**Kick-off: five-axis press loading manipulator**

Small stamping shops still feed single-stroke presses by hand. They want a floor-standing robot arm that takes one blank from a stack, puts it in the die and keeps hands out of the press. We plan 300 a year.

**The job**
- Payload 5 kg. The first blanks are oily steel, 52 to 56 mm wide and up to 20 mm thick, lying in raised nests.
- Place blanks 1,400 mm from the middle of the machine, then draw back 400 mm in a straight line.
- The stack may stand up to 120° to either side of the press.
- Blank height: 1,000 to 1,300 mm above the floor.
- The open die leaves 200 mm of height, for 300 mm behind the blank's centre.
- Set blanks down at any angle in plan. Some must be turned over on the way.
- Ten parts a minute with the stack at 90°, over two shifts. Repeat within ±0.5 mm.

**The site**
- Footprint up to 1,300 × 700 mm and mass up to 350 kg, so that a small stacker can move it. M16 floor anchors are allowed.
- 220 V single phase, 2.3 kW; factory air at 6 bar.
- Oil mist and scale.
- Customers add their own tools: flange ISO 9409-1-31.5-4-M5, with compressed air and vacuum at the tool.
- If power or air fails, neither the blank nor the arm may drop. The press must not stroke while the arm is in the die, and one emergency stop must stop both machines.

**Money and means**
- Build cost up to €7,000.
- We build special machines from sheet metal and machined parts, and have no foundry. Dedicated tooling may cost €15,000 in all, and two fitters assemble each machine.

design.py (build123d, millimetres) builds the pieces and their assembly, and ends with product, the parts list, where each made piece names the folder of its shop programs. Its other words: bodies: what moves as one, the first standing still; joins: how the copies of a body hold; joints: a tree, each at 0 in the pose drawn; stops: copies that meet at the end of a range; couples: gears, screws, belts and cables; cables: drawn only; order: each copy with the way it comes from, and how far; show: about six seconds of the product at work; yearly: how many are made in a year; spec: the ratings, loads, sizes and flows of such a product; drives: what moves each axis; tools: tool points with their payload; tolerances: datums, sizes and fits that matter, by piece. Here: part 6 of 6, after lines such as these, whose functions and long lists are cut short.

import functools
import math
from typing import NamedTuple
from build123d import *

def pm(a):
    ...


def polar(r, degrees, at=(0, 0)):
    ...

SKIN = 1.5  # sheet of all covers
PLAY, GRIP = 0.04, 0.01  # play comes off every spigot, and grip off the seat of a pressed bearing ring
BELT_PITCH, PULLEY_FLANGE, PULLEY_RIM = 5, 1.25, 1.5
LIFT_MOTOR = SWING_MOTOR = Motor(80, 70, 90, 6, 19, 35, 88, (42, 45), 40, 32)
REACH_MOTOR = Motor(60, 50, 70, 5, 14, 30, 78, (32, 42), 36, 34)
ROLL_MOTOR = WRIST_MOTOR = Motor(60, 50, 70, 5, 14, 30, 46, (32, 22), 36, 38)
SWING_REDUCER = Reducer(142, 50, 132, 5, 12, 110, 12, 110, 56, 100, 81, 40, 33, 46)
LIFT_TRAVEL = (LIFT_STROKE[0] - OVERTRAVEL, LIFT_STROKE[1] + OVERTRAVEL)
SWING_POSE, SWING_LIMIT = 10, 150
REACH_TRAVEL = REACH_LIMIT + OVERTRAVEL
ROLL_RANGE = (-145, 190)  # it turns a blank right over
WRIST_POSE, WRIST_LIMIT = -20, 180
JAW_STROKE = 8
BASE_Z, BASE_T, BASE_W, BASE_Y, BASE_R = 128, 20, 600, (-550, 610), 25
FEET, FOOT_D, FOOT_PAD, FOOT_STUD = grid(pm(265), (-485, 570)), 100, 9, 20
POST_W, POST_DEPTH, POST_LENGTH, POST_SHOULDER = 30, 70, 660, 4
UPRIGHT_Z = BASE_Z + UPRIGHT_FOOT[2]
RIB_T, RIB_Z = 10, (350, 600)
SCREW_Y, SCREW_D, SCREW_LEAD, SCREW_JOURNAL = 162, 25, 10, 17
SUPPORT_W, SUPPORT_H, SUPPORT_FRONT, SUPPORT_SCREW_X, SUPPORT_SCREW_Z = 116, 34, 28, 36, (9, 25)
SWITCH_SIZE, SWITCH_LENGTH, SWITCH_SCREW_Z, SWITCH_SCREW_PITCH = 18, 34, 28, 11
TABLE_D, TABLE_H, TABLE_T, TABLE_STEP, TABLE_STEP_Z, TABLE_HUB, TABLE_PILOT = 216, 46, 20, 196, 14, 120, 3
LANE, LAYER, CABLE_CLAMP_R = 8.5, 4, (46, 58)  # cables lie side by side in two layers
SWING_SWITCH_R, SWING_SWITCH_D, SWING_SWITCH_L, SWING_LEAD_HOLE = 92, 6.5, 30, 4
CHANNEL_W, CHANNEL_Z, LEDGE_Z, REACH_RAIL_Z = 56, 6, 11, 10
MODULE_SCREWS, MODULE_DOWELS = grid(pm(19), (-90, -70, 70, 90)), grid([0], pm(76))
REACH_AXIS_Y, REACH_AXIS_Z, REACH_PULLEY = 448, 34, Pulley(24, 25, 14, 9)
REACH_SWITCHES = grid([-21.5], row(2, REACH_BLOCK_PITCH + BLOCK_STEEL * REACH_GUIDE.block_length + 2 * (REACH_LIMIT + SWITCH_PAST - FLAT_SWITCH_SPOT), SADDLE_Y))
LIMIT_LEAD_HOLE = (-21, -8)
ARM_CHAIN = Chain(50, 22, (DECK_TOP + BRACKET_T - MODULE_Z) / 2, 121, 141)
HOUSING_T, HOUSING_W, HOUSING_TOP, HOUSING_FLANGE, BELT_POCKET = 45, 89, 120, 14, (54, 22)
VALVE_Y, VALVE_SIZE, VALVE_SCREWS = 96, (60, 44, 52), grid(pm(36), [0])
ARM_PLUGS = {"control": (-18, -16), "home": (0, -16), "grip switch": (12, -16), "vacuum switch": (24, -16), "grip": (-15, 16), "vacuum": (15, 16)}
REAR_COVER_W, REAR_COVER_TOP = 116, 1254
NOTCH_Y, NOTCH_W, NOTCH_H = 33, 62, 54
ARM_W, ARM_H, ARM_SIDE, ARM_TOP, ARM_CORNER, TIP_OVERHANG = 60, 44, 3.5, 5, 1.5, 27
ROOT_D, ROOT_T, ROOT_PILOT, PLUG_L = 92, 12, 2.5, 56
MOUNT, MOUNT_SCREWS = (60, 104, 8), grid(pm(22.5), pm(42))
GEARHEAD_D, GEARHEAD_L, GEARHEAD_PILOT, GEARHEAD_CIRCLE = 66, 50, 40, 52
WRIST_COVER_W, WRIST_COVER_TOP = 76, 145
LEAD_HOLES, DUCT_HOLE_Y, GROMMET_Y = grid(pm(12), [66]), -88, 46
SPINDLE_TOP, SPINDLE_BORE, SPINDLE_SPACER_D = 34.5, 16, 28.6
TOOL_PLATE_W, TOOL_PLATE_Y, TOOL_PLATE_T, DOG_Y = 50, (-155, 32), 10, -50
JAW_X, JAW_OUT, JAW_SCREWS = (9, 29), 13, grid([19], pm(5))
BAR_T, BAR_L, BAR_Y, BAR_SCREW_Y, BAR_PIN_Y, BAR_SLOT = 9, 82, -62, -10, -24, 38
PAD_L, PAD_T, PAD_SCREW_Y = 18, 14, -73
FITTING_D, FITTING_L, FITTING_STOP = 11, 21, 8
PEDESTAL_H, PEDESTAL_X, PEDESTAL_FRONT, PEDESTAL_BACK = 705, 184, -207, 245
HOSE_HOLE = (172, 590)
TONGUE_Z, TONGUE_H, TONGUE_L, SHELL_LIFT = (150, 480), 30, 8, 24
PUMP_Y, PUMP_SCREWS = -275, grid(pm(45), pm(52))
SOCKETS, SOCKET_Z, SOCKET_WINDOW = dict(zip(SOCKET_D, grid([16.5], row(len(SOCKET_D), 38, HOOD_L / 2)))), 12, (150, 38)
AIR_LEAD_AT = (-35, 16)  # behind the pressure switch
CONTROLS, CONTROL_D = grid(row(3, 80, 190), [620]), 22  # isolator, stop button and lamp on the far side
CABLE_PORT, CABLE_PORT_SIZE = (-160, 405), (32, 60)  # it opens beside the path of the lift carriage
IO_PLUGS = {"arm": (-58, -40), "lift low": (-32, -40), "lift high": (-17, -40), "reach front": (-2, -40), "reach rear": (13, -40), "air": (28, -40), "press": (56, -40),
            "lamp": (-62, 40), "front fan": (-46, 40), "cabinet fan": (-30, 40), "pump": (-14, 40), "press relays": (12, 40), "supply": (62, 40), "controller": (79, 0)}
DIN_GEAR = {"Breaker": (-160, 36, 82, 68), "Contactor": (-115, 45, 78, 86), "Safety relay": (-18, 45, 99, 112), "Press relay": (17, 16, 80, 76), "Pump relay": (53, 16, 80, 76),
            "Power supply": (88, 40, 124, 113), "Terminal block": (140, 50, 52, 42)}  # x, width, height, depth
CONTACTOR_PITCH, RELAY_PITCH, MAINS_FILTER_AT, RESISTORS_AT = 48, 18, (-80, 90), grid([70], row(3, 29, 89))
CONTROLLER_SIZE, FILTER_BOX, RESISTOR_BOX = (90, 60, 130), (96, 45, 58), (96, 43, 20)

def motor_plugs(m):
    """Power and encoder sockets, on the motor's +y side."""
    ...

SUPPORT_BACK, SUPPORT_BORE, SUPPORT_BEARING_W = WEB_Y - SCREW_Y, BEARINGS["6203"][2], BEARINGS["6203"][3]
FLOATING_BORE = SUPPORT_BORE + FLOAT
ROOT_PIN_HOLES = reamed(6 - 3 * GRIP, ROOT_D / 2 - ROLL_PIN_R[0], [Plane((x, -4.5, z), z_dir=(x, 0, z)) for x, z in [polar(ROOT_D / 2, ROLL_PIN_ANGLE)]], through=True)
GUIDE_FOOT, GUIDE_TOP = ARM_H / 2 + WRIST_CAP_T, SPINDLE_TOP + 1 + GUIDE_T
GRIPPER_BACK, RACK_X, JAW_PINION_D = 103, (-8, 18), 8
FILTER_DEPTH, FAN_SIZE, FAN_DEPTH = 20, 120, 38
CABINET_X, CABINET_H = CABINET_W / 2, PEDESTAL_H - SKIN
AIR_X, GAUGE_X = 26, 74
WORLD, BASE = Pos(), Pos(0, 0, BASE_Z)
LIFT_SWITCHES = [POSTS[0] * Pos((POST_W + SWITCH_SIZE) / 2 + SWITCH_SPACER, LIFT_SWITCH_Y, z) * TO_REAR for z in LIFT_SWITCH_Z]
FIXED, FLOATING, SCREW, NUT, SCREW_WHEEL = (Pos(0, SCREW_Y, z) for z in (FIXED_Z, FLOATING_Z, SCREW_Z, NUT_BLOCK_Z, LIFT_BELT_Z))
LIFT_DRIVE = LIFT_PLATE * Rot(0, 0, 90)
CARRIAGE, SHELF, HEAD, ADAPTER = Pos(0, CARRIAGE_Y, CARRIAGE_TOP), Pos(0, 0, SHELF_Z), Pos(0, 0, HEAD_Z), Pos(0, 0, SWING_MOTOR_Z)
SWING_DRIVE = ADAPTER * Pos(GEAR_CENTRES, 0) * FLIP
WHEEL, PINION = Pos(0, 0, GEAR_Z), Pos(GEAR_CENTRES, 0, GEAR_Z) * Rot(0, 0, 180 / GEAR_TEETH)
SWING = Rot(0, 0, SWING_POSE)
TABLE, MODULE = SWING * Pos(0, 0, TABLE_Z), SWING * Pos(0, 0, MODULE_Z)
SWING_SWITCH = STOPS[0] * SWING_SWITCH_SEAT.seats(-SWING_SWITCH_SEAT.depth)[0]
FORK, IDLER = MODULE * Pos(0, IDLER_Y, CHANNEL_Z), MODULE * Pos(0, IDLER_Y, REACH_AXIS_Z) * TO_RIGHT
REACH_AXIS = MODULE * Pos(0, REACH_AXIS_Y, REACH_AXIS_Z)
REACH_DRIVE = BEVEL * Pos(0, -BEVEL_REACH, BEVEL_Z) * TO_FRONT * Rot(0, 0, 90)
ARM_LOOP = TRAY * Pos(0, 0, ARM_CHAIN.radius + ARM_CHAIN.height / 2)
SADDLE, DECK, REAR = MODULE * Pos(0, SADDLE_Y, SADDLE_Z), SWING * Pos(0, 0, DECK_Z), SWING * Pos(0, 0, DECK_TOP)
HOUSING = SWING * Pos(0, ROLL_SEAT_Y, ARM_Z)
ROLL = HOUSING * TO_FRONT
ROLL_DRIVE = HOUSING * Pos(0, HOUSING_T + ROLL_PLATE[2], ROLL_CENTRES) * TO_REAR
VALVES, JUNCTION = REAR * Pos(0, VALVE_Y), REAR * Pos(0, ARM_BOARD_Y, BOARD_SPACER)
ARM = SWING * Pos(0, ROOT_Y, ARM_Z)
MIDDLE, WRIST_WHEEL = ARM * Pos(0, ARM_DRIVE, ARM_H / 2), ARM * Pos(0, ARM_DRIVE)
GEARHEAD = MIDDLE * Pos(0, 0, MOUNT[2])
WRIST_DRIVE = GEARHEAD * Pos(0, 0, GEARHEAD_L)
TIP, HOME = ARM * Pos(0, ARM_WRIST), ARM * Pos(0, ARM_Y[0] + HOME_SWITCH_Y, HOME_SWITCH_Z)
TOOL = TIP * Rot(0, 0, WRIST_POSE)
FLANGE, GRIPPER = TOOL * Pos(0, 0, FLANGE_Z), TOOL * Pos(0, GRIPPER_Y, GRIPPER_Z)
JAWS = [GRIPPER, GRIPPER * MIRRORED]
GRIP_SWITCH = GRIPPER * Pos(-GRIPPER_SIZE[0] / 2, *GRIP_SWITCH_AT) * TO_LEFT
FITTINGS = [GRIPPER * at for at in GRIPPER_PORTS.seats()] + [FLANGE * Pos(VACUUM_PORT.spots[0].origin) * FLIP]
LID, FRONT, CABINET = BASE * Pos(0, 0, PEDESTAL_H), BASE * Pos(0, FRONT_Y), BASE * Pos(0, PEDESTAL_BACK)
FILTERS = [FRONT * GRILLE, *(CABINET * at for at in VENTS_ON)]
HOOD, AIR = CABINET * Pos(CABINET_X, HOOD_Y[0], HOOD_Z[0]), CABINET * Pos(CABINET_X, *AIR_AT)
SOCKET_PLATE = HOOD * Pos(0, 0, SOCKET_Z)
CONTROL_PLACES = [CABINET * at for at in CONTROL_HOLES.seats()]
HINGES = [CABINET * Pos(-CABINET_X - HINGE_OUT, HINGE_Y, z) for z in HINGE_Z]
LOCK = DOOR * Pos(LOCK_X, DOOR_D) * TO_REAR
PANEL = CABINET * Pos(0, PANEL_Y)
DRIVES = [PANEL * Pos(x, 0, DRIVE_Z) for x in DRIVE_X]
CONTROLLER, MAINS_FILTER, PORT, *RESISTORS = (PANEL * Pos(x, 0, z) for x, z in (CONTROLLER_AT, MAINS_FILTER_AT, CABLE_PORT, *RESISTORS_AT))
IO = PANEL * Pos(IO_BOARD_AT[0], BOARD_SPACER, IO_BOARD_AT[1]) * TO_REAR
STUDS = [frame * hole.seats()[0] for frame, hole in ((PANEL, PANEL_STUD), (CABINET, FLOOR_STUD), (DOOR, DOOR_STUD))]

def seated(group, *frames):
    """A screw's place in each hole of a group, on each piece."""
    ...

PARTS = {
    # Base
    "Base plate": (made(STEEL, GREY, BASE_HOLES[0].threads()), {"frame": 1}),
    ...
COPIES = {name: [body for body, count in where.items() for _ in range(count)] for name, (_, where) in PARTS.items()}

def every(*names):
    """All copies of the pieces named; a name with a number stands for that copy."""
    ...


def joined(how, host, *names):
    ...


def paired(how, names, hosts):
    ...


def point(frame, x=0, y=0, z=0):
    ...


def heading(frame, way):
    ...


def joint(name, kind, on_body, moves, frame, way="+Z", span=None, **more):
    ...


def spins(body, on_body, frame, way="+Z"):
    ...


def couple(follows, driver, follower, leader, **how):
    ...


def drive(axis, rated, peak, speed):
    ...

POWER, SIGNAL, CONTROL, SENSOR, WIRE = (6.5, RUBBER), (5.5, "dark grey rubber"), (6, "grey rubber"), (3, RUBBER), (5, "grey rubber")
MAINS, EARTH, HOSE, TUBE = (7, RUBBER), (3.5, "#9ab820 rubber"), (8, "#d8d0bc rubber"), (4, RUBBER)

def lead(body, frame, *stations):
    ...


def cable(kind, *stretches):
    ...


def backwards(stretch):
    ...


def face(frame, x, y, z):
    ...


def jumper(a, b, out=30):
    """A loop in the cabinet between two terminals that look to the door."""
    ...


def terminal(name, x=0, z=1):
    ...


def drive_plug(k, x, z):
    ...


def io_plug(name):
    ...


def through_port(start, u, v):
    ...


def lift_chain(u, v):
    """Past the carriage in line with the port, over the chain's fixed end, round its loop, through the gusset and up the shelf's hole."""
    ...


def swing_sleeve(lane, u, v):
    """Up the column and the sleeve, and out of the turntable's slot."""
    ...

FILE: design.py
def reach_chain(u, v):
    """From the slot round the chain beside the module, and in by the rear cover's notch."""
    r = ARM_CHAIN.radius
    return (lead("turret", MODULE, (-152 - u, -4, v - 6, "-Y"))
            + lead("turret", ARM_LOOP, (-u, ARM_CHAIN.fixed_run, v - r, "-Y"), (-u, 0, v - r, "-Y"), (-u, v - r, 0, "+Z"), (-u, 0, r - v, "+Y"))
            + lead("saddle", ARM_LOOP, (-u, ARM_CHAIN.moving_run + 50, r - v, "+Y"))
            + lead("saddle", REAR, (-REAR_COVER_W / 2, NOTCH_Y + u, NOTCH_H - 22 - v, "+X")))


def to_saddle(lane, u, v):
    return swing_sleeve(lane, -u - LANE, v) + reach_chain(u, v)


def roll_sleeve(lane):
    x, z = polar(5.6, lane)
    return lead("saddle", HOUSING, (x, HOUSING_T + 20, z, "-Y")) + lead("arm", ARM, (x, -ROOT_T - PLUG_L - 5, z, "-Y"))


def to_tip(k):
    """Up into the wrist cover, round the motor, along the duct and out of the front grommet: nowhere beside the belt."""
    (x, y), (u, v) = polar(3.8, 72 * k), LEAD_HOLES[1]
    side, z = (WRIST_MOTOR.frame + WRIST_COVER_W - 2 * SKIN) / 4, MOUNT[2] + GEARHEAD_L + 4.5 * k
    return (lead("arm", MIDDLE, (u + x, v + 30, y - ARM_H / 2, "-Y"), (u + x, v + y, 0, "+Z"), (side, 32, z, "-Y"), (side, -32, z, "-Y"),
                 (x, DUCT_HOLE_Y + y, 0, "-Z"), (x, DUCT_HOLE_Y - 30, -y - 18, "-Y"))
            + lead("arm", TIP, (x, GROMMET_Y + 30, ARM_H / 2 - y - 18, "-Y"), (x, GROMMET_Y - y, ARM_H / 2 + 4, "+Z")))


def to_tool(k):
    """Over the wrist and down the hose guide. From their tie in the wrist cover the lines lie loose for 550 mm; the switch's lead is rated for 360 degrees a metre."""
    (x, y), r, z = polar(2.9, 90 * k + 45), GROMMET_Y / 2, ARM_H / 2 + 4
    return to_tip(k) + lead("arm", TIP, (x, r, z + r + y, "-Y"), (x, -y, z, "-Z")) + lead("tool", FLANGE, (x, -y, -TOOL_PLATE_T, "-Z"))


def plug(body, frame, motor, k, *way_in):
    x, y, z = motor_plugs(motor)[k]
    return lead(body, frame, *way_in, (x, y, z, "-Y"))


def floor_run(k):
    """Down behind the lift chain, and forward over the base plate."""
    x, z = -137 - 7 * (k % 3), 166 + 7 * (k // 3)
    return lead("frame", WORLD, (x, 205 - 7 * (k // 3), 470, "-Z"), (x, 205 - 7 * (k // 3), 215, "-Z"), (x, 168, z, "-Y"),
                (x + 10, 142, z - 9, (1, -1.5, 0)), (x + 40, 100, z - 9, "-Y"), (x + 40, -10, z - 9, "-Y"))


def to_front(k, x):
    return floor_run(k) + lead("frame", WORLD, (-97 - 7 * (k % 3), -120, 215, (0, -1, 1)), (x / 2 - 55, -170, 268, (1, -0.6, 0.8)), (x, PEDESTAL_FRONT - 2, 296, "-Y"))


def over_upright(y, x=150):
    top = UPRIGHT_Z + POST_LENGTH + RIB_T + 6
    return lead("frame", WORLD, (x, y, top - 26, "+Z"), (x - 26, y, top, "-X"), (26 - x, y, top, "-X"), (-x, y, top - 26, "-Z"))


def motor_cables():
    """A power and an encoder cable from each drive."""
    cables = []
    for k, kind in enumerate((POWER, SIGNAL)):
        def start(axis, u, v):
            return through_port(drive_plug(axis, 20 * k - 10, 40 * k - 40), u, v)

        def trunk(axis, u, v):
            return start(axis, u, v) + lift_chain(u, v)
        u, side = 8 * k - 12, 2 * k - 1
        cables += [
            cable(kind, start(0, -u - 8, -8.6), floor_run(k), plug("frame", LIFT_DRIVE, LIFT_MOTOR, k, (16 * side, 100, 20, "+Z"))),
            cable(kind, trunk(1, u, -5), plug("carriage", SWING_DRIVE, SWING_MOTOR, k, (16 * side - 30, 72, 150, "-Z"), (16 * side, 76 - 7 * k, 100, "-Z"))),
            cable(kind, trunk(2, u + 16, -5), swing_sleeve(k, (2.5 - k) * LANE, -LAYER), lead("turret", MODULE, (-118 + 24 * k, 130, -32, "+Y")), plug("turret", REACH_DRIVE, REACH_MOTOR, k, (12 * side, 68, 100, "-Z"))),
            cable(kind, trunk(3, u, 2), to_saddle(2 + k, (k - 1.5) * LANE, -LAYER), plug("saddle", ROLL_DRIVE, ROLL_MOTOR, k)),
            cable(kind, trunk(4, u + 16, 2), to_saddle(4 + k, (k + 0.5) * LANE, -LAYER), lead("saddle", REAR, (-12 - 8 * k, 44, 54, "+Z")), roll_sleeve(55 + 70 * k),
                  lead("arm", MIDDLE, (LEAD_HOLES[0][0] - 3.2 * side, LEAD_HOLES[0][1] + 30, -26, "-Y"), (LEAD_HOLES[0][0] - 3.2 * side, LEAD_HOLES[0][1], 0, "+Z")),
                  plug("arm", WRIST_DRIVE, WRIST_MOTOR, 1 - k, (-12 * side, 68, 0, "+Z")))]
    return cables


def air_lines():
    outlet, port_z = -VALVE_SIZE[1] / 2, BASE_Z + CABLE_PORT[1]
    cables = [cable(HOSE, lead("frame", AIR, (AIR_X, -42, -6, "-Y"), (AIR_X - 4, -125, -42, (-0.2, -1, -0.5))), lead("frame", BASE, (PEDESTAL_X + 12, *HOSE_HOLE, "-X"), (PEDESTAL_X - 8, *HOSE_HOLE, "-X")),
                    over_upright(HOSE_HOLE[0] + 8, 152), lead("frame", WORLD, (-165, 176, port_z + 60, "-Z")), lift_chain(-13, 8.8), to_saddle(None, -11, LAYER), lead("saddle", VALVES, (-15, outlet, 12, "+Y"))),
              cable(HOSE, backwards(to_front(5, -30) + lead("frame", BASE, (-30, PUMP_Y + 7, 139, "-Y")))[:-1], lead("frame", WORLD, (-147, 185, port_z - 30, "+Z")),
                    lift_chain(12, 8.8), to_saddle(6, 11, LAYER), lead("saddle", VALVES, (15, outlet, 12, "+Y")))]
    for k in range(len(FITTINGS)):
        end = lead("tool", FITTINGS[k], *([(0, -16, FITTING_L + 15, "+Y")] if k == 2 else []), (0, 0, FITTING_L, "-Z"), (0, 0, FITTING_STOP + 1, "-Z"))
        cables.append(cable(TUBE, lead("saddle", VALVES, (12 * k - 12, outlet, 40, "-Y")), roll_sleeve(225 + 45 * k), to_tool(k), end))
    return cables


def sensor_leads():
    board_z = 8
    cables = [cable(CONTROL, through_port(io_plug("arm"), -4, 8.6), lift_chain(-4, 8.8), to_saddle(7, 0, LAYER), lead("saddle", REAR, (-42, 62, 40, "+Y"), (-42, 120, 40, "+Y")), lead("saddle", JUNCTION, (*ARM_PLUGS["control"], board_z, "-Z"))),
              cable(SENSOR, lead("saddle", JUNCTION, (*ARM_PLUGS["home"], board_z, "+Z")), lead("saddle", REAR, (15, 110, 66, "-Y")), roll_sleeve(178), to_tip(4),
                    lead("arm", TIP, (-16, 14, GUIDE_TOP + 2.5, "-Y"), (-14, -12, GUIDE_TOP + 2.5, (0.2, -1, 0)), (-6, -34, SPINDLE_TOP, (0.5, -1, -0.6))), lead("arm", HOME, (0, 0, SWITCH_LENGTH, "-Z"))),
              cable(SENSOR, lead("saddle", JUNCTION, (*ARM_PLUGS["grip switch"], board_z, "+Z")), lead("saddle", REAR, (20, 110, 66, "-Y")), roll_sleeve(358), to_tool(3),
                    lead("tool", FLANGE, (-20, -26, -48, (-0.5, -1, 0))), lead("tool", GRIP_SWITCH, (0, 50, 3.5, "-Y"), (0, 14, 3.5, "-Y"))),
              cable(SENSOR, lead("saddle", JUNCTION, (*ARM_PLUGS["vacuum switch"], board_z, "+Z"), (24, -28, 28, "-Y")), lead("saddle", VALVES, (22, VALVE_SIZE[1] / 2, 34, "-Y"))),
              cable(SENSOR, lead("frame", AIR, (15, *AIR_LEAD_AT, "-X"), (-8, *AIR_LEAD_AT, "-X")), lead("frame", CABINET, (190, 70, 600, "-Z"), (160, 130, 470, (0, 1, -1))),
                    lead("frame", IO, (*IO_PLUGS["air"], 130, "-Z"), (*IO_PLUGS["air"], 10, "-Z"))),
              cable(SENSOR, through_port(drive_plug(1, 10, -50), 0, -1.5), lift_chain(-17.5, -1.5), lead("carriage", ADAPTER, (0, -SWING_SWITCH_R, -150, "+Z"), (0, -SWING_SWITCH_R, 0, "+Z")),
                    lead("carriage", SWING_SWITCH, (0, 0, 0, "+Z")))]
    for k in range(2):
        x, y = ARM_PLUGS[("grip", "vacuum")[k]]
        cables += [cable(SENSOR, lead("saddle", JUNCTION, (x, y, board_z, "+Z"), (x, -8, 36, "-Y")), lead("saddle", VALVES, (x, VALVE_SIZE[1] / 2, 44, "-Y"))),
                   cable(SENSOR, lead("frame", LIFT_SWITCHES[k], (0, 0, SWITCH_LENGTH, "+Z"), (6 - 5 * k, -22, SWITCH_LENGTH + 18 + 6 * k, "-Y")), lead("frame", WORLD, (150, 228 + 6 * k, 740, "+Z")),
                         over_upright(207 + 6 * k, 140),
                         lead("frame", WORLD, (-140 - 6 * k, 220, BASE_Z + CABLE_PORT[1] + 45, "-Z")), backwards(through_port(io_plug(("lift low", "lift high")[k]), 4 - 6 * k, 9.2))),
                   cable(SENSOR, through_port(io_plug(("reach front", "reach rear")[k]), 8 + 3.5 * k, 8.6), lift_chain(2 + 3.5 * k, 8.8), swing_sleeve(8 + 0.4 * k, 0, 0)[:3],
                         lead("turret", MODULE, (LIMIT_LEAD_HOLE[0], LIMIT_LEAD_HOLE[1] + 4 * k - 2, 1, "+Z"), (LIMIT_LEAD_HOLE[0] + 11, 50 * k - 33, CHANNEL_Z + 3, (0, 2 * k - 1, 0)),
                              (-10, REACH_SWITCHES[k][1] - 60 * (2 * k - 1), CHANNEL_Z + 3, (0, 2 * k - 1, 0)), (REACH_SWITCHES[k][0], REACH_SWITCHES[k][1] - 14 * (2 * k - 1), CHANNEL_Z + 3, (0, 2 * k - 1, 0))))]
    return cables


def cabinet_wiring():
    def from_socket(name, y=0):
        return lead("frame", SOCKET_PLATE, (*SOCKETS[name], 16, "+Z"), (-8, SOCKETS[name][1] + y, 32, "-X"))

    def from_control(k):
        return lead("frame", CONTROL_PLACES[k], (0, 0, -45, "-Z")) + lead("frame", CABINET, (68 - CABINET_X, CONTROLS[k][0] + 24, CONTROLS[k][1], "+Y"), (68 - CABINET_X, 280, CONTROLS[k][1] - 60, "-Z"))[k // 2:]

    def into(spot):
        return lead("frame", WORLD, (spot.X, spot.Y + 60, spot.Z, "-Y"), (*spot, "-Y"))

    def aisle(x, z, way):
        return lead("frame", PANEL, (x, 270, z, way))
    second = CONTACTOR_PITCH
    mains_filter, controller = (lambda x: face(MAINS_FILTER, x, FILTER_BOX[1], 0)), (lambda x, z: face(CONTROLLER, x, CONTROLLER_SIZE[1], z))
    fan_plug = (-50, -50, -FILTER_DEPTH - FAN_DEPTH, "+Z")
    cables = [cable(MAINS, from_socket("Mains"), aisle(0, 300, (-1, 0, 1)), backwards(from_control(0))),
              cable(MAINS, from_control(0), aisle(-150, 420, "-Z"), into(terminal("Breaker"))),
              cable(MAINS, jumper(terminal("Breaker", z=-1), mains_filter(-35))), cable(MAINS, jumper(mains_filter(35), terminal("Contactor", z=-1))),
              cable(MAINS, jumper(terminal("Contactor", -10), terminal("Contactor", second + 10))), cable(MAINS, jumper(terminal("Contactor", second, -1), terminal("Terminal block", z=-1), 60)),
              cable(MAINS, jumper(mains_filter(20), terminal("Power supply", z=-1))),
              cable(EARTH, from_socket("Mains"), into(face(STUDS[0], 0, 0, 8))), cable(EARTH, jumper(face(STUDS[0], 0, 0, 10), terminal("Terminal block", 20, -1))),
              cable(EARTH, backwards(into(face(STUDS[0], 0, 0, 12))), lead("frame", STUDS[1], (200, -40, 12, "-X"), (0, 0, 8, "-X"))),
              cable(EARTH, lead("frame", STUDS[1], (0, 0, 11, "+Z"), (0, 0, 130, "+Z"), (-15, 30, 165, "+Y"), (-30, 60, 125, "-Z")), lead("door", STUDS[2], (0, 0, 10, "-Z"))),  # its loop lets the door open fully
              cable(WIRE, jumper(terminal("Power supply", -12), terminal("Safety relay"))), cable(WIRE, jumper(terminal("Power supply"), io_plug("supply"))),
              cable(WIRE, jumper(terminal("Power supply", 12), controller(-25, -50))), cable(CONTROL, jumper(controller(-30, 0), io_plug("controller"))),
              cable(CONTROL, from_control(1), aisle(-60, 420, "-Z"), into(terminal("Safety relay", 5))),
              cable(WIRE, from_control(2), aisle(-100, 460, "-Z"), into(io_plug("lamp"))),
              cable(WIRE, from_socket("Press"), into(io_plug("press"))), cable(CONTROL, from_socket("Pendant"), into(controller(20, -50))),
              *[cable(WIRE, from_socket(name, 6), aisle(60, 190 - 12 * k, "-X"), into(terminal("Safety relay", 18 - 6 * k, -1))) for k, name in enumerate(("Pendant", "Press", "Guard"))],
              cable(WIRE, from_socket("Press", -6), aisle(90, 150, "-X"), into(terminal("Press relay", RELAY_PITCH, -1))),
              cable(WIRE, jumper(terminal("Press relay", RELAY_PITCH + 5, -1), terminal("Press relay", -5, -1))), cable(WIRE, jumper(terminal("Press relay", 3, -1), terminal("Safety relay", 18), 50)),
              cable(WIRE, jumper(io_plug("pump"), terminal("Pump relay"))), cable(MAINS, jumper(terminal("Terminal block", -20, -1), terminal("Pump relay", 4, -1), 70)),
              cable(WIRE, jumper(terminal("Power supply", -6), terminal("Contactor", -18), 60)), cable(WIRE, jumper(terminal("Contactor", -18, -1), terminal("Contactor", second - 18, -1))),
              cable(WIRE, jumper(terminal("Contactor", second - 18), drive_plug(0, -10, -22), 50)),
              cable(SIGNAL, jumper(controller(0, 50), drive_plug(4, 10, 45))), cable(WIRE, jumper(terminal("Safety relay", -5), controller(0, -50))),
              cable(WIRE, backwards(into(io_plug("cabinet fan"))), lead("frame", FILTERS[1], fan_plug)),
              cable(WIRE, through_port(io_plug("front fan"), 9, -9.2), to_front(3, 20), lead("frame", FRONT, (20, 235, 215, "-Y")), lead("frame", FILTERS[0], (50, 50, *fan_plug[2:]))),
              cable(MAINS, through_port(terminal("Pump relay", -4, -1), -11, -8.6), to_front(2, 0), lead("frame", BASE, (0, PUMP_Y + 20, 99, "-Z")))]
    for k in range(2):
        cables += [cable(WIRE, jumper(terminal("Safety relay", 8 * k - 16, -1), terminal("Contactor", second * k + 14, -1))),
                   cable(WIRE, jumper(io_plug("press relays"), terminal("Press relay", RELAY_PITCH * k)))]
    for k, resistor in enumerate(RESISTORS):
        cables.append(cable(WIRE, jumper(drive_plug(k, -10, -55), face(resistor, 0, RESISTOR_BOX[1], 0), 60)))
    for k in range(len(DRIVES)):
        cables.append(cable(MAINS, jumper(terminal("Terminal block", 8 * k - 12), drive_plug(k, -10, 30), 40)))
    for k in range(len(DRIVES) - 1):
        cables += [cable(SIGNAL, jumper(drive_plug(k, 10, 52), drive_plug(k + 1, 10, 38))), cable(WIRE, jumper(drive_plug(k, -10, -28), drive_plug(k + 1, -10, -22)))]
    return cables


# ================================================================ order of assembly
def put(way, travel, *names, frame=WORLD):
    return {"put": every(*names), "from": heading(frame, way), "travel": travel}


def screws(way, *names, frame=WORLD):
    return put(way, 100, *names, frame=frame)


def threaded(name):
    """A belt is led round its wheels by hand."""
    return {"put": every(name), "in_place": "threaded"}


def group(name, way, travel, first, *steps, frame=WORLD):
    """What is built aside on its first pieces, and then put in."""
    return [{"group": name, "steps": [{"put": every(*first)}, *flat(steps)]}, put(way, travel, "@" + name, frame=frame)]


def flat(steps):
    return [one for step in steps for one in (flat(step) if isinstance(step, list) else [step])]


def some(name, *numbers):
    return [f"{name}-{k}" for k in numbers]


def sides(name, frame=WORLD, ways=("-X", "+X"), travel=100):
    """The copies in equal shares, each from its own side."""
    copies = every(name)
    share = len(copies) // len(ways)
    return [put(way, travel, *copies[k * share:(k + 1) * share], frame=frame) for k, way in enumerate(ways)]


def motor_parts(axis):
    return [name for name in (f"{axis} motor", f"{axis} motor rotor", f"{axis} brake", f"{axis} encoder") if name in PARTS]


def reducer_parts(axis):
    return [f"{axis} {part}" for part in ("circular spline", "roller bearing outer ring", "roller bearing inner ring", "flexspline", "wave generator")]


def rings(name, k=1):
    return [f"{name} outer ring-{k}", f"{name} inner ring-{k}"]


def fan_filter(k):
    parts = [copy for copy in (f"Filter grille-{k}", f"Filter mat-{k}", f"Fan-{k}") if copy in every("Filter grille", "Filter mat", "Fan")]
    return [put("+Z", 70, *parts, frame=FILTERS[k - 1]), put("-Z", 70, *some("Filter screw", *range(4 * k - 3, 4 * k + 1)), frame=FILTERS[k - 1])]


def lift_steps():
    return [
        {"put": every("Base plate")},
        [group(f"foot {k}", "-Z", 130, [f"Levelling foot-{k}", f"Foot pad-{k}"], put("+Z", 40, f"Foot lock nut-{k}")) for k in range(1, len(FEET) + 1)],
        put("+Z", 40, "Upright dowel"),
        group("upright", "+Z", 40, ["Upright foot"], put("+Z", 20, "Upright post"), put("-Y", 60, "Upright web"), put("+Y", 50, "Upright rib"), put("+Z", 20, "Upright head")),
        screws("+Z", "Upright screw"), put("-Y", 40, "Lift rail"), screws("-Y", "Lift rail screw"), put("+Z", 650, "Lift rail block"), put("+Z", 20, *some("Lift buffer", 1, 2)),
        put("+X", 30, "Lift switch spacer"), put("+X", 30, "Lift limit switch"), screws("+X", "Lift switch screw"),
        group("ball screw", "-Y", 150, ["Ball screw", "Ball nut"], put("+Z", 480, "Nut block"), put("-Z", 30, "Ball nut screw"), put("-Z", 100, "Bearing cap"),
              put("-Z", 90, *rings("Thrust bearing", 2)), put("-Z", 80, *rings("Thrust bearing", 1)), put("-Z", 100, "Fixed bearing block"), put("+Z", 30, "Bearing cap screw"),
              put("-Z", 70, "Screw locknut"), put("+X", 10, "Screw key"), put("-Z", 40, "Screw pulley"), screws("+Y", "Screw pulley set screw"),
              put("-Z", 10, "Pulley end washer-1"), screws("-Z", "Pulley end screw, thread lock-1"), put("+Z", 20, *some("Lift buffer", 3, 4)),
              put("+Z", 30, *rings("Floating bearing")), put("+Z", 10, "Screw circlip"), put("+Z", 40, "Floating bearing block")),
        screws("-Y", "Bearing block screw"),
        group("carriage", "-Y", 100, ["Carriage plate"], put("+Z", 20, "Carriage shelf"), put("-Y", 20, "Carriage gusset")),
        screws("-Y", "Carriage screw", "Nut block screw"), put("+X", 30, "Lift flag"), screws("+X", "Flag screw"),
        put("-X", 120, "Chain hanger"), screws("-Z", "Hanger screw, thread lock"), put("-Y", 150, "Motor riser"),
        group("lift motor", "-Y", 250, motor_parts("Lift"), put("-Z", 40, "Lift motor pulley"), put("-Z", 10, "Pulley end washer-2"), screws("-Z", "Pulley end screw, thread lock-2"),
              screws("-X", "Lift pulley set screw"), put("-Z", 60, "Lift motor plate"), screws("+Z", "Lift motor screw")),
        threaded("Lift belt"), put("+Z", 10, "Riser washer"), {"put": every("Riser screw"), "path": [[0, 0, 82], [0, -200, 0]]},
        put("-X", 60, "Chain post"), screws("+Z", "Chain post screw"), put("-X", 60, "Lift cable chain", "Lift chain end"), screws("+Y", "Lift chain foot screw"), screws("-Y", "Lift chain head screw")]


def swing_steps():
    return [
        group("column", "+Z", 30, ["Column flange"], put("+Z", 20, "Column tube"), put("+Z", 120, "Column head"), put("+Z", 100, "Swing O-ring"),
              group("swing reducer", "+Z", 140, reducer_parts("Swing"), put("-Z", 40, "Swing wheel"), screws("+Y", "Swing wheel set screw")),
              screws("+Z", "Swing reducer screw"),
              group("adapter", "-Z", 420, ["Swing adapter"], put("+Z", 40, "Sleeve seal"), screws("-Z", "Grease nipple", "Grease relief plug")), put("-Z", 420, "Adapter screw"),
              group("swing motor", "-Z", 420, motor_parts("Swing"), put("+Z", 40, "Swing pinion"), screws("+Y", "Swing pinion set screw", frame=PINION)),
              put("-Z", 380, "Swing motor screw"), put("+Z", 100, *some("Stop dowel", 1, 2)),
              group("swing stop", "+Z", 100, ["Stop block-1"], put("+Z", 40, "Swing limit switch")),
              screws("+Z", *some("Stop block screw", 1, 2)), put("+Z", 100, "Stop buffer"), put("+Z", 20, "Swing lip seal")),
        screws("+Z", "Column screw"),
        put("+Z", 20, "Shell angle", "Cover cleat", "Lid spacer"), screws("+Z", "Angle screw", "Cleat screw"),
        group("lid", "+Z", 140, ["Pedestal lid"], put("+Y", 10, *some("Lid nut", 1, 2)), put("+X", 10, *some("Lid nut", 3, 4, 5)), put("-X", 10, *some("Lid nut", 6, 7, 8)),
              put("-Z", 30, "Column wiper"), group("wiper ring", "-Z", 30, ["Wiper ring"], put("-Z", 10, "Wiper nut")), screws("+Z", "Wiper screw")),
        screws("+Z", "Lid screw"),
        group("turntable", "+Z", 160, ["Turntable"], put("-Z", 40, "Swing cable sleeve"), put("-Z", 20, *some("Stop dowel", 3, 4)), put("-Z", 20, "Stop block-2"),
              screws("-Z", *some("Stop block screw", 3, 4)), put("+Z", 20, "Module dowel", "Module diamond pin")),
        screws("+Z", "Turntable screw"), put("+Z", 20, "Cable clamp")]

def cabinet_steps():
    return [
        group("cabinet", "+Y", 100, ["Cabinet body"], put("-Z", 40, "Cabinet floor"), put("+Z", 40, "Cabinet roof"), put("+X", 20, "Socket hood skin"), put("-Z", 70, "Socket hood cheek"), put("-Z", 20, "Socket plate"),
              put("-X", 50, *some("Cabinet nut", 1, 2)), put("+X", 50, *some("Cabinet nut", 3, 4, 5, 6)), put("-Y", 10, "Wall nut"), put("-Z", 20, "Earth stud-2"), put("+Z", 20, "Earth nut-2")),
        screws("+Z", "Cabinet screw"), put("-Z", 40, *(name + " socket" for name in SOCKETS)),
        {"put": every(*(name + " socket nut" for name in SOCKETS)), "path": [[0, 0, 15], [-60, 0, 0]]}, put("+Y", 20, "Panel spacer"),
        group("panel", "+Y", 340, ["Mounting panel"], put("-Y", 20, "Earth stud-1"), put("+Y", 20, "Earth nut-1"), put("+Y", 30, "Port grommet"),
              put("+Y", 20, "Large servo drive", "Small servo drive", "Motion controller", "Mains filter", "Braking resistor", "DIN rail", "IO board spacer"),
              put("+Y", 20, "IO board"), screws("+Y", "Device screw", "DIN rail screw", "IO board screw"),
              put("+Y", 20, *DIN_GEAR)),
        screws("+Y", "Panel screw"), put("-X", 60, "Isolator", "Emergency stop button", "Pilot lamp"), put("+X", 50, "Control nut"), fan_filter(2), fan_filter(3),
        put("+X", 10, "Air switch grommet"), put("+X", 20, "Air regulator", "Gauge window"), screws("+X", "Regulator screw"), put("+Y", 10, "Door gasket"),
        group("door", "+Y", 60, ["Cabinet door"], put("+X", 10, "Door nut"), put("+Y", 20, "Earth stud-3"), put("-Y", 20, "Earth nut-3"),
              put("+Y", 40, "Lock housing", "Lock barrel"), put("-Y", 40, "Lock nut"), put("-Y", 10, "Lock cam"), screws("-Y", "Cam screw"))[0],
        {"put": ["@door"], "path": [[-16, 0, 0], [0, 60, 0]]},
        put("-X", 20, "Hinge fixed leaf", "Hinge door leaf"), screws("-X", "Hinge body screw", "Hinge door screw")]


def pedestal_steps():
    """The shell and the front cover go on last, so they come off first for work on the lift and the swing motor."""
    return [
        group("shell", "-Y", 800, ["Pedestal shell"], put("+X", 10, "Hose grommet"))[0], {"put": ["@shell"], "path": [[0, 0, SHELL_LIFT], [0, -800, 0]]},
        screws("-Y", "Shell screw", *some("Rim screw", 1, 2)), screws("-X", *some("Rim screw", 3, 4, 5)), screws("+X", *some("Rim screw", 6, 7, 8)),
        put("+Z", 20, "Vacuum pump"), screws("+Z", "Pump screw"),
        group("front cover", "-Y", 400, ["Front cover skin"], put("-Z", 270, "Front cover cheek"), fan_filter(1)), sides("Front cover screw")]


def reach_steps():
    return [
        put("+Z", 20, "Module body"), screws("+Z", "Module screw"), put("+Z", 70, "Reach rail", "Reach limit switch"), screws("+Z", "Reach rail screw", "Reach switch screw"),
        put("-Y", 440, "Reach rail block", frame=SWING), put("+Z", 40, "Saddle"), screws("+Z", "Saddle screw"),
        group("idler", "+Z", 70, ["Tension block"],
              group("idler shaft", "-Y", 50, ["Idler shaft"], put("+Z", 30, "Idler circlip-1", frame=IDLER), put("-Z", 50, *rings("Idler bearing", 2), frame=IDLER),
                    put("-Z", 50, "Idler pulley", frame=IDLER), put("-Z", 30, *rings("Idler bearing", 1), frame=IDLER),
                    put("-Z", 30, "Idler circlip-2", frame=IDLER), frame=SWING), screws("+Z", "Idler set screw")),
        group("front end", "-Y", 60, ["Front end plate"], put("+Y", 20, *some("Reach buffer", 1, 2), frame=SWING), frame=SWING),
        group("rear end", "+Y", 60, ["Rear end plate"], put("+Y", 20, "Drive housing", frame=SWING), screws("-Y", "Drive housing screw", *some("Reach buffer", 3, 4), frame=SWING), frame=SWING),
        sides("End plate screw", SWING, ("-Y", "+Y")),
        group("reach drive", "-X", 70, ["Reach gearbox", "Reach gearbox output", "Reach gearbox input"], put("+X", 40, "Reach pulley", frame=SWING), screws("+Y", "Reach pulley set screw", frame=SWING),
              put("-Y", 40, *motor_parts("Reach"), frame=SWING), screws("-Y", "Reach motor screw", frame=SWING), frame=SWING),
        screws("-X", "Reach gearbox screw", frame=SWING), threaded("Reach belt"), put("+Z", 30, "Belt clamp"), screws("+Z", "Belt clamp screw"), screws("-Y", "Tension screw", frame=SWING),
        put("-Y", 20, "Module nose", frame=SWING), put("+Y", 25, "Nose screw", frame=SWING), put("+Z", 20, "Module lid", "Dust strip"), screws("+Z", "Module lid screw"),
        put("-Z", 20, "Chain tray"), put("-Z", 20, "Tray screw, thread lock"), put("+Z", 20, "Saddle plate"), screws("+Z", "Saddle plate screw", "Roll buffer"),
        put("+Z", 20, "Chain plate"), screws("+Z", "Chain plate screw, thread lock"), put("-Y", 200, "Reach cable chain", "Reach chain end", frame=SWING), put("-Z", 20, "Reach chain foot screw"), screws("+Z", "Reach chain head screw")]


def arm_steps():
    return [
        group("roll unit", "+Z", 40, ["Roll housing"],
              group("roll reducer", "-Y", 60, reducer_parts("Roll"), put("+Y", 30, "Roll pulley", frame=SWING), screws("+Z", "Roll pulley set screw"), frame=SWING), screws("-Y", "Roll reducer screw", frame=SWING),
              group("roll motor", "+Y", 40, ["Roll motor plate"], put("+Y", 40, *motor_parts("Roll"), frame=SWING), screws("+Y", "Roll motor screw", frame=SWING),
                    put("-Y", 30, "Roll motor pulley", frame=SWING), screws("-Z", "Roll motor set screw"), frame=SWING),
              threaded("Roll belt"), put("+Y", 10, "Roll plate washer", frame=SWING), screws("+Y", "Roll plate screw", frame=SWING),
              group("belt guard", "+Y", 20, ["Roll belt guard"], put("+Y", 10, "Guard grommet", frame=SWING), frame=SWING), screws("+Y", "Guard screw", frame=SWING)),
        put("+Z", 50, "Roll housing dowel"), screws("+Z", "Roll housing screw"), put("+Z", 20, "Valve block", "Arm board spacer"), put("+Z", 20, "Arm board"), put("+Z", 30, "Valve screw", "Arm board screw"),
        group("root", "-Y", 110, ["Root flange"], put("+Y", 60, "Roll cable sleeve", frame=SWING),
              put("+Z", 30, "Roll stop pin", frame=seated(ROOT_PIN_HOLES, ARM)[0]), frame=SWING), screws("-Y", "Root screw", frame=SWING),
        # The duct lies in the slack belt, and both slide into the empty tube; the pulleys then enter the loop with their bare sides first
        group("arm", "-Y", 70, ["Arm tube"], put("-Y", 380, "Arm duct", frame=SWING), threaded("Wrist belt"), screws("+Z", "Duct screw"), put("+Z", 20, "Arm grommet"),
              group("wrist drive", "+Z", 50, ["Wrist mount"], put("+Z", 50, "Wrist gearbox", "Wrist gearbox output", "Wrist gearbox input"), screws("-Z", "Wrist gearbox screw"),
                    put("-Z", 40, "Wrist drive pulley"), screws("+Y", "Wrist pulley set screw", frame=SWING),
                    put("-Z", 20, *rings("Outboard bearing")), put("-Z", 50, "Outboard bracket"), screws("+Z", "Outboard bracket screw")),
              group("spindle", "-Z", 80, ["Wrist spindle"], put("+Z", 70, *rings("Lower wrist bearing")), put("+Z", 80, "Wrist bearing block"), put("+X", 10, "Spindle key", frame=TOOL),
                    put("+Z", 60, "Wrist pulley"), screws("+Y", "Spindle set screw", frame=TOOL)),
              screws("-Z", "Wrist block screw"), put("+Z", 30, "Spindle spacer"), put("+Z", 30, "Wrist cap"), screws("+Z", "Wrist cap screw"), put("+Z", 30, *rings("Upper wrist bearing")),
              put("+Z", 20, "Spindle locknut"), put("+Z", 80, "Hose guide"), screws("+Z", "Hose guide screw"),
              put("+Z", 20, "Jack bar"), screws("+Z", "Jack bar screw"), screws("-Y", "Jack screw", frame=SWING),
              put("+Z", 10, "Mount washer", "Cover lug"), screws("+Z", "Mount screw", "Lug screw"), put("+Z", 40, *motor_parts("Wrist")), screws("+Z", "Wrist motor screw"),
              put("-Y", 30, "Tip block", frame=SWING), sides("Tip screw", SWING), put("+X", 30, "Wrist home switch", frame=SWING), screws("+X", "Home switch screw", frame=SWING), frame=SWING),
        put("-Z", 20, *some("Arm screw", 1, 2, 3, 4)), screws("+Z", *some("Arm screw", 5, 6, 7, 8)),
        group("wrist cover", "+Z", 200, ["Wrist cover skin"], put("-Z", 160, "Wrist cover cheek")), sides("Wrist cover screw", SWING, ("-Y", "+Y")),
        group("rear cover", "+Z", 240, ["Rear cover skin"], put("-X", 10, "Rear cover left cheek", frame=SWING), put("+X", 10, "Rear cover right cheek", frame=SWING),
              put("+Z", 10, "Top hood"), put("+X", 10, "Exhaust hood", frame=SWING), {"put": every("Notch trim"), "in_place": "opened"}), sides("Rear cover screw", SWING)]


def tool_steps():
    fingers = [[put("-Y", 20, f"Finger arm-{k + 1}", frame=jaw), screws("-Y", *some("Finger screw", 2 * k + 1, 2 * k + 2), frame=jaw), put("+X", 20, f"Finger pin-{k + 1}", frame=jaw),
                put("+X", 20, f"Finger bar-{k + 1}", frame=jaw), put("-X", 10, f"Finger pad-{k + 1}", frame=jaw), screws("+X", f"Finger bar screw-{k + 1}", f"Finger pad screw-{k + 1}", frame=jaw)]
               for k, jaw in enumerate(JAWS)]
    return [group("tool", "-Z", 30, ["Tool plate"], put("+Z", 20, "Tool pin", "Home dog"), put("-Z", 20, "Gripper body", "Gripper pinion", "Right gripper jaw", "Left gripper jaw", "Air fitting-3"), screws("+Z", "Gripper screw"),
                  put("+Y", 8, *some("Air fitting", 1, 2), frame=TOOL), put("-X", 20, "Vacuum plug", "Grip switch", frame=TOOL), screws("-X", "Grip switch screw", frame=TOOL),
                  fingers[1], put("-X", 10, "Blank stop", frame=JAWS[1]), screws("-X", "Blank stop screw", frame=JAWS[1]), fingers[0]), screws("-Z", "Tool screw")]


product = {
    "name": "Stamping press loading manipulator, five-axis robot arm",
    "yearly": 300,
    "pieces": {name: spec if "bought" in spec else {"folder": name.lower().replace(" ", "_"), **spec} for name, (spec, _) in PARTS.items()},
    "bodies": {body: [copy for name in COPIES for copy, home in zip(every(name), COPIES[name]) if home == body] for body in dict.fromkeys(sum(COPIES.values(), []))},
    "joins": [
        *joined("weld", "Upright foot", "Upright post", "Upright web"), *joined("weld", "Upright web", "Upright post", "Upright rib", "Upright head"),
        *joined("weld", "Carriage plate", "Carriage shelf", "Carriage gusset"), *joined("weld", "Carriage shelf", "Carriage gusset"),
        *joined("weld", "Column tube", "Column flange", "Column head"),
        *joined("weld", "Front cover skin", "Front cover cheek"), *joined("weld", "Wrist cover skin", "Wrist cover cheek"),
        *joined("weld", "Rear cover skin", "Rear cover left cheek", "Rear cover right cheek", "Top hood"), *joined("weld", "Rear cover right cheek", "Exhaust hood"),
        *joined("weld", "Cabinet body", "Cabinet floor", "Cabinet roof", "Socket hood skin", "Socket hood cheek", "Socket plate"), *joined("weld", "Socket hood skin", "Socket hood cheek", "Socket plate"),
        *joined("press", "Base plate", "Upright dowel"), *joined("press", "Turntable", "Module dowel", "Module diamond pin", "Swing cable sleeve"), *joined("press", "Root flange", "Roll stop pin"),
        *joined("press", "Column head", *some("Stop dowel", 1, 2)), *joined("press", "Turntable", *some("Stop dowel", 3, 4)), *joined("press", "Saddle", "Roll housing dowel"),
        *joined("press", "Tool plate", "Tool pin"), *paired("press", ["Finger pin"], ["Finger arm"]), *joined("press", "Column tube", "Swing lip seal"), *joined("press", "Swing adapter", "Sleeve seal"),
        *joined("press", "Pedestal lid", "Lid nut"), *joined("press", "Wiper ring", "Wiper nut"),
        *joined("press", "Cabinet body", "Cabinet nut", "Wall nut"), *joined("press", "Cabinet door", "Door nut"), *joined("press", "Mounting panel", "Port grommet"),
        *paired("press", ["Earth stud"], ["Mounting panel", "Cabinet floor", "Cabinet door"]), *joined("clamp", "Rear cover left cheek", "Notch trim"),
        # The shafts' bearing seats are k6, and drawn at their nominal size
        *joined("press", "Ball screw", "Thrust bearing inner ring", "Floating bearing inner ring"), *joined("press", "Idler shaft", "Idler bearing inner ring"),
        *joined("press", "Wrist spindle", "Lower wrist bearing inner ring", "Upper wrist bearing inner ring"),
        *joined("press", "Wrist bearing block", "Lower wrist bearing outer ring"), *joined("press", "Wrist cap", "Upper wrist bearing outer ring"),
        *joined("press", "Wrist gearbox output", "Outboard bearing inner ring"), *joined("press", "Idler pulley", "Idler bearing outer ring"),
        *joined("glue", "Turntable", "Cable clamp"), *joined("glue", "Root flange", "Roll cable sleeve"), *joined("glue", "Module body", "Dust strip"), *joined("glue", "Cabinet body", "Door gasket"),
        *joined("glue", "Stop block", "Stop buffer", "Swing limit switch"),
        *joined("snap", "DIN rail", *DIN_GEAR)],
    # The ranges of lift and reach run from buffer to buffer; the controller works them over 350 and 450 mm. Swing and roll meet their buffers past their ranges.
    # The wrist is limited by the controller, and held by its brake.
    # The controller also keeps the roll within 90 degrees while the wrist cover stands over the module; here the range is the same at every reach
    "joints": [
        joint("lift", "slide", "frame", "carriage", NUT, span=LIFT_TRAVEL), spins("lift screw", "frame", SCREW), spins("lift rotor", "frame", LIFT_DRIVE),
        joint("swing", "hinge", "carriage", "turret", HEAD, span=(a - SWING_POSE for a in pm(SWING_LIMIT))), spins("swing input", "carriage", HEAD), spins("swing rotor", "carriage", PINION),
        joint("reach", "slide", "turret", "saddle", SADDLE, "-Y", pm(REACH_TRAVEL)), spins("reach pulley", "turret", REACH_AXIS, "+X"), spins("reach rotor", "turret", REACH_DRIVE), spins("reach idler", "turret", IDLER),
        joint("roll", "hinge", "saddle", "arm", ROLL, span=ROLL_RANGE), spins("roll input", "saddle", ROLL), spins("roll rotor", "saddle", ROLL_DRIVE, "-Z"),
        joint("wrist", "hinge", "arm", "tool", TIP, span=(a - WRIST_POSE for a in pm(WRIST_LIMIT))), spins("wrist pulley", "arm", GEARHEAD), spins("wrist rotor", "arm", WRIST_DRIVE),
        joint("grip", "slide", "tool", "right jaw", JAWS[0], "-X", (0, JAW_STROKE)), joint("left jaw", "slide", "tool", "left jaw", JAWS[1], "-X", (0, JAW_STROKE)), spins("jaw pinion", "tool", GRIPPER, "-Y"),
        joint("door", "hinge", "frame", "door", HINGES[0], span=(0, 180), after={"lock": 90}, holds_by="hand"),
        joint("lock", "hinge", "door", "lock", LOCK, span=(0, 90), holds_by=["Lock barrel-1", "Lock housing-1"])],
    "stops": [{"joint": "lift", "at": LIFT_TRAVEL[0], "between": ["Carriage plate-1", "Lift buffer-1"]}, {"joint": "lift", "at": LIFT_TRAVEL[1], "between": ["Lift buffer-3", "Floating bearing block-1"]},
              {"joint": "reach", "at": REACH_TRAVEL, "between": ["Saddle-1", "Reach buffer-1"]}, {"joint": "reach", "at": -REACH_TRAVEL, "between": ["Saddle-1", "Reach buffer-3"]}],
    "couples": [
        couple("lift screw", "lift", "Ball screw", "Ball nut", ratio=-360 / SCREW_LEAD, unit=True),
        couple("lift rotor", "lift screw", "Lift motor pulley", "Screw pulley", belt="Lift belt-1"),
        couple("swing input", "swing", "Swing wave generator", "Swing flexspline", ratio=-80, unit=True),
        couple("swing rotor", "swing input", "Swing pinion", "Swing wheel", ratio=-1),
        couple("reach pulley", "reach", "Reach pulley", "Belt clamp", ratio=360 / (REACH_PULLEY.teeth * BELT_PITCH), belt="Reach belt-1"),
        couple("reach idler", "reach pulley", "Idler pulley", "Reach pulley", belt="Reach belt-1"),
        couple("reach rotor", "reach pulley", "Reach gearbox input", "Reach gearbox output", ratio=3, unit=True),
        couple("roll input", "roll", "Roll wave generator", "Roll flexspline", ratio=-80, unit=True),
        couple("roll rotor", "roll input", "Roll motor pulley", "Roll pulley", belt="Roll belt-1"),
        couple("wrist pulley", "wrist", "Wrist drive pulley", "Wrist pulley", belt="Wrist belt-1"),
        couple("wrist rotor", "wrist pulley", "Wrist gearbox input", "Wrist gearbox output", ratio=-50, unit=True),
        couple("jaw pinion", "grip", "Gripper pinion", "Right gripper jaw", ratio=360 / math.pi / JAW_PINION_D, unit=True),
        couple("left jaw", "jaw pinion", "Left gripper jaw", "Gripper pinion", ratio=math.pi * JAW_PINION_D / 360, unit=True)],
    # The drives limit their current: those of swing and wrist to their reducers' peaks, the roll's to what its stop pin bears.
    "drives": [drive("lift", 1350, 4000, 500), drive("swing", 140, 300, 225), drive("reach", 180, 540, 2000), drive("roll", 38, 74, 225), drive("wrist", 24, 44, 360),
               {"joint": "grip", "by": ["Gripper body-1", "Right gripper jaw-1"], "rated": 300, "peak": 300, "speed": 100}],  # closing: 200 N of air and 100 N of its own spring
    "tools": [{"on": "Tool plate-1", "at": point(GRIPPER, 0, BAR_Y + PAD_SCREW_Y - JAW_OUT), "payload_kg": 5}],  # between the finger pads
    # Rails:
    #   220 V, 11 A: mains socket, isolator, C16 breaker, filter; from there to the 24 V supply, and by two contactors in series to the terminal block.
    #   220 V, switched: terminal block to the five servo drives (2 x 5.5 A, 3 x 2.8 A at the motors), and by the pump relay to the vacuum pump (0.9 A).
    #   24 V, 5 A: power supply to the safety relay and contactors (0.6 A), the motion controller (0.4 A) and the IO board (1.2 A with all loads on).
    #   24 V, switched, 1.9 A: by an auxiliary contact of each contactor to the five drives, whose outputs lift their motors' brakes (2 x 0.5 A, 3 x 0.3 A).
    #   Earth: mains socket to the panel's stud, and on to the terminal block, the cabinet's floor and the door; a core of each power cable earths its motor and that link.
    # Each motor has its own drive, with a power cable (4 x 0.75 mm2, and 2 x 0.5 for the brake) and an encoder cable; the drives hang on the controller's bus.
    # The drives of lift, swing and reach each have a braking resistor. The swing's limit switch has a lead of its own to the forced-stop input of the swing's drive.
    # IO board outputs: two valves 0.1 A each (by the control cable and the arm board), two fans 0.3 A each, pilot lamp, and the coils of the pump relay and both press relays.
    # Inputs: two lift and two reach limit switches; home, grip and vacuum switches (by the arm board); the regulator's pressure switch; the press relays' break contacts;
    #   and "ram up" and "ready", which the press feeds from its own supply into optocouplers with a return of their own.
    # Stop circuit, two channels: the cabinet's button, the pendant's stop and enabling switch, the fence's door, stop and reset buttons (guard socket) and the press's stop
    #   reach the safety relay. Its instant contacts stop the press and make the controller ramp all axes down; 0.5 s later both contactors drop, and all five brakes close.
    #   If the mains fail, the drives short their motors and the brakes close at once.
    # The press strokes only through three potential-free contacts in series: the safety relay's, "arm clear" and "start". The controller reads both press relays back
    #   at each stroke, and closes them only when air pressure, pick and release are confirmed.
    # The gripper's valve rests at "shut" and its check valves trap the air, so a blank stays gripped when power or air fail;
    #   if a tube is cut, the gripper's own spring keeps the ledges under the blank. The pump runs only for a suction tool.
    "cables": motor_cables() + air_lines() + sensor_leads() + cabinet_wiring(),
    "order": flat(lift_steps() + swing_steps() + cabinet_steps() + reach_steps() + arm_steps() + tool_steps() + pedestal_steps()),
    "show": [{"move": {"reach": 200, "wrist": 20}, "seconds": 0.7}, {"move": {"grip": JAW_STROKE}, "seconds": 0.3}, {"move": {"lift": 250, "reach": -200}, "seconds": 0.9},
             {"move": {"swing": -90, "roll": 90, "wrist": 90}, "seconds": 1.1}, {"move": {"reach": 200, "roll": 0, "lift": 60}, "seconds": 0.9}, {"move": {"grip": 0}, "seconds": 0.3},
             {"move": {"lift": 200, "reach": -150}, "seconds": 0.7}, {"move": {"swing": 0, "wrist": 0, "reach": 0, "lift": 0}, "seconds": 1.1}],
    "tolerances": {
        "Turntable": {"general": "ISO 2768-mK", "datums": [[0, -SWING_REDUCER.output_circle / 2 + 10, 0], [(SWING_REDUCER.output + PLAY) / 2, 0, -TABLE_PILOT / 2]],
                      "features": [{"at": [*at, TABLE_H - 5], "d": 6, "size": "H7", "position": 0.03} for at in MODULE_DOWELS]},
        "Module body": {"general": "ISO 2768-mK", "datums": [[0, 0, 0]],
                        "features": [{"at": [*at, CHANNEL_Z / 2], "d": 6, "size": "H7", "position": 0.03} for at in MODULE_DOWELS]},
        "Fixed bearing block": {"general": "ISO 2768-mK", "datums": [[0, SUPPORT_BACK, SUPPORT_H / 2]],
                                "features": [{"at": [0, 0, SUPPORT_H - 10], "d": SUPPORT_BORE, "size": "H7", "position": 0.04, "ra": 1.6}]},
        "Floating bearing block": {"general": "ISO 2768-mK", "datums": [[0, SUPPORT_BACK, SUPPORT_H / 2]],
                                   "features": [{"at": [0, 0, SUPPORT_H / 2], "d": FLOATING_BORE, "size": "JS7", "position": 0.04, "ra": 1.6}]},
        "together": [["Stop block", "Column head"], ["Stop block", "Turntable"], ["Roll housing", "Saddle plate"], ["Saddle plate", "Saddle"], ["Roll housing", "Saddle"]]},
    "spec": {"grams": 306000, "volts": 220, "watts": 2300},
}
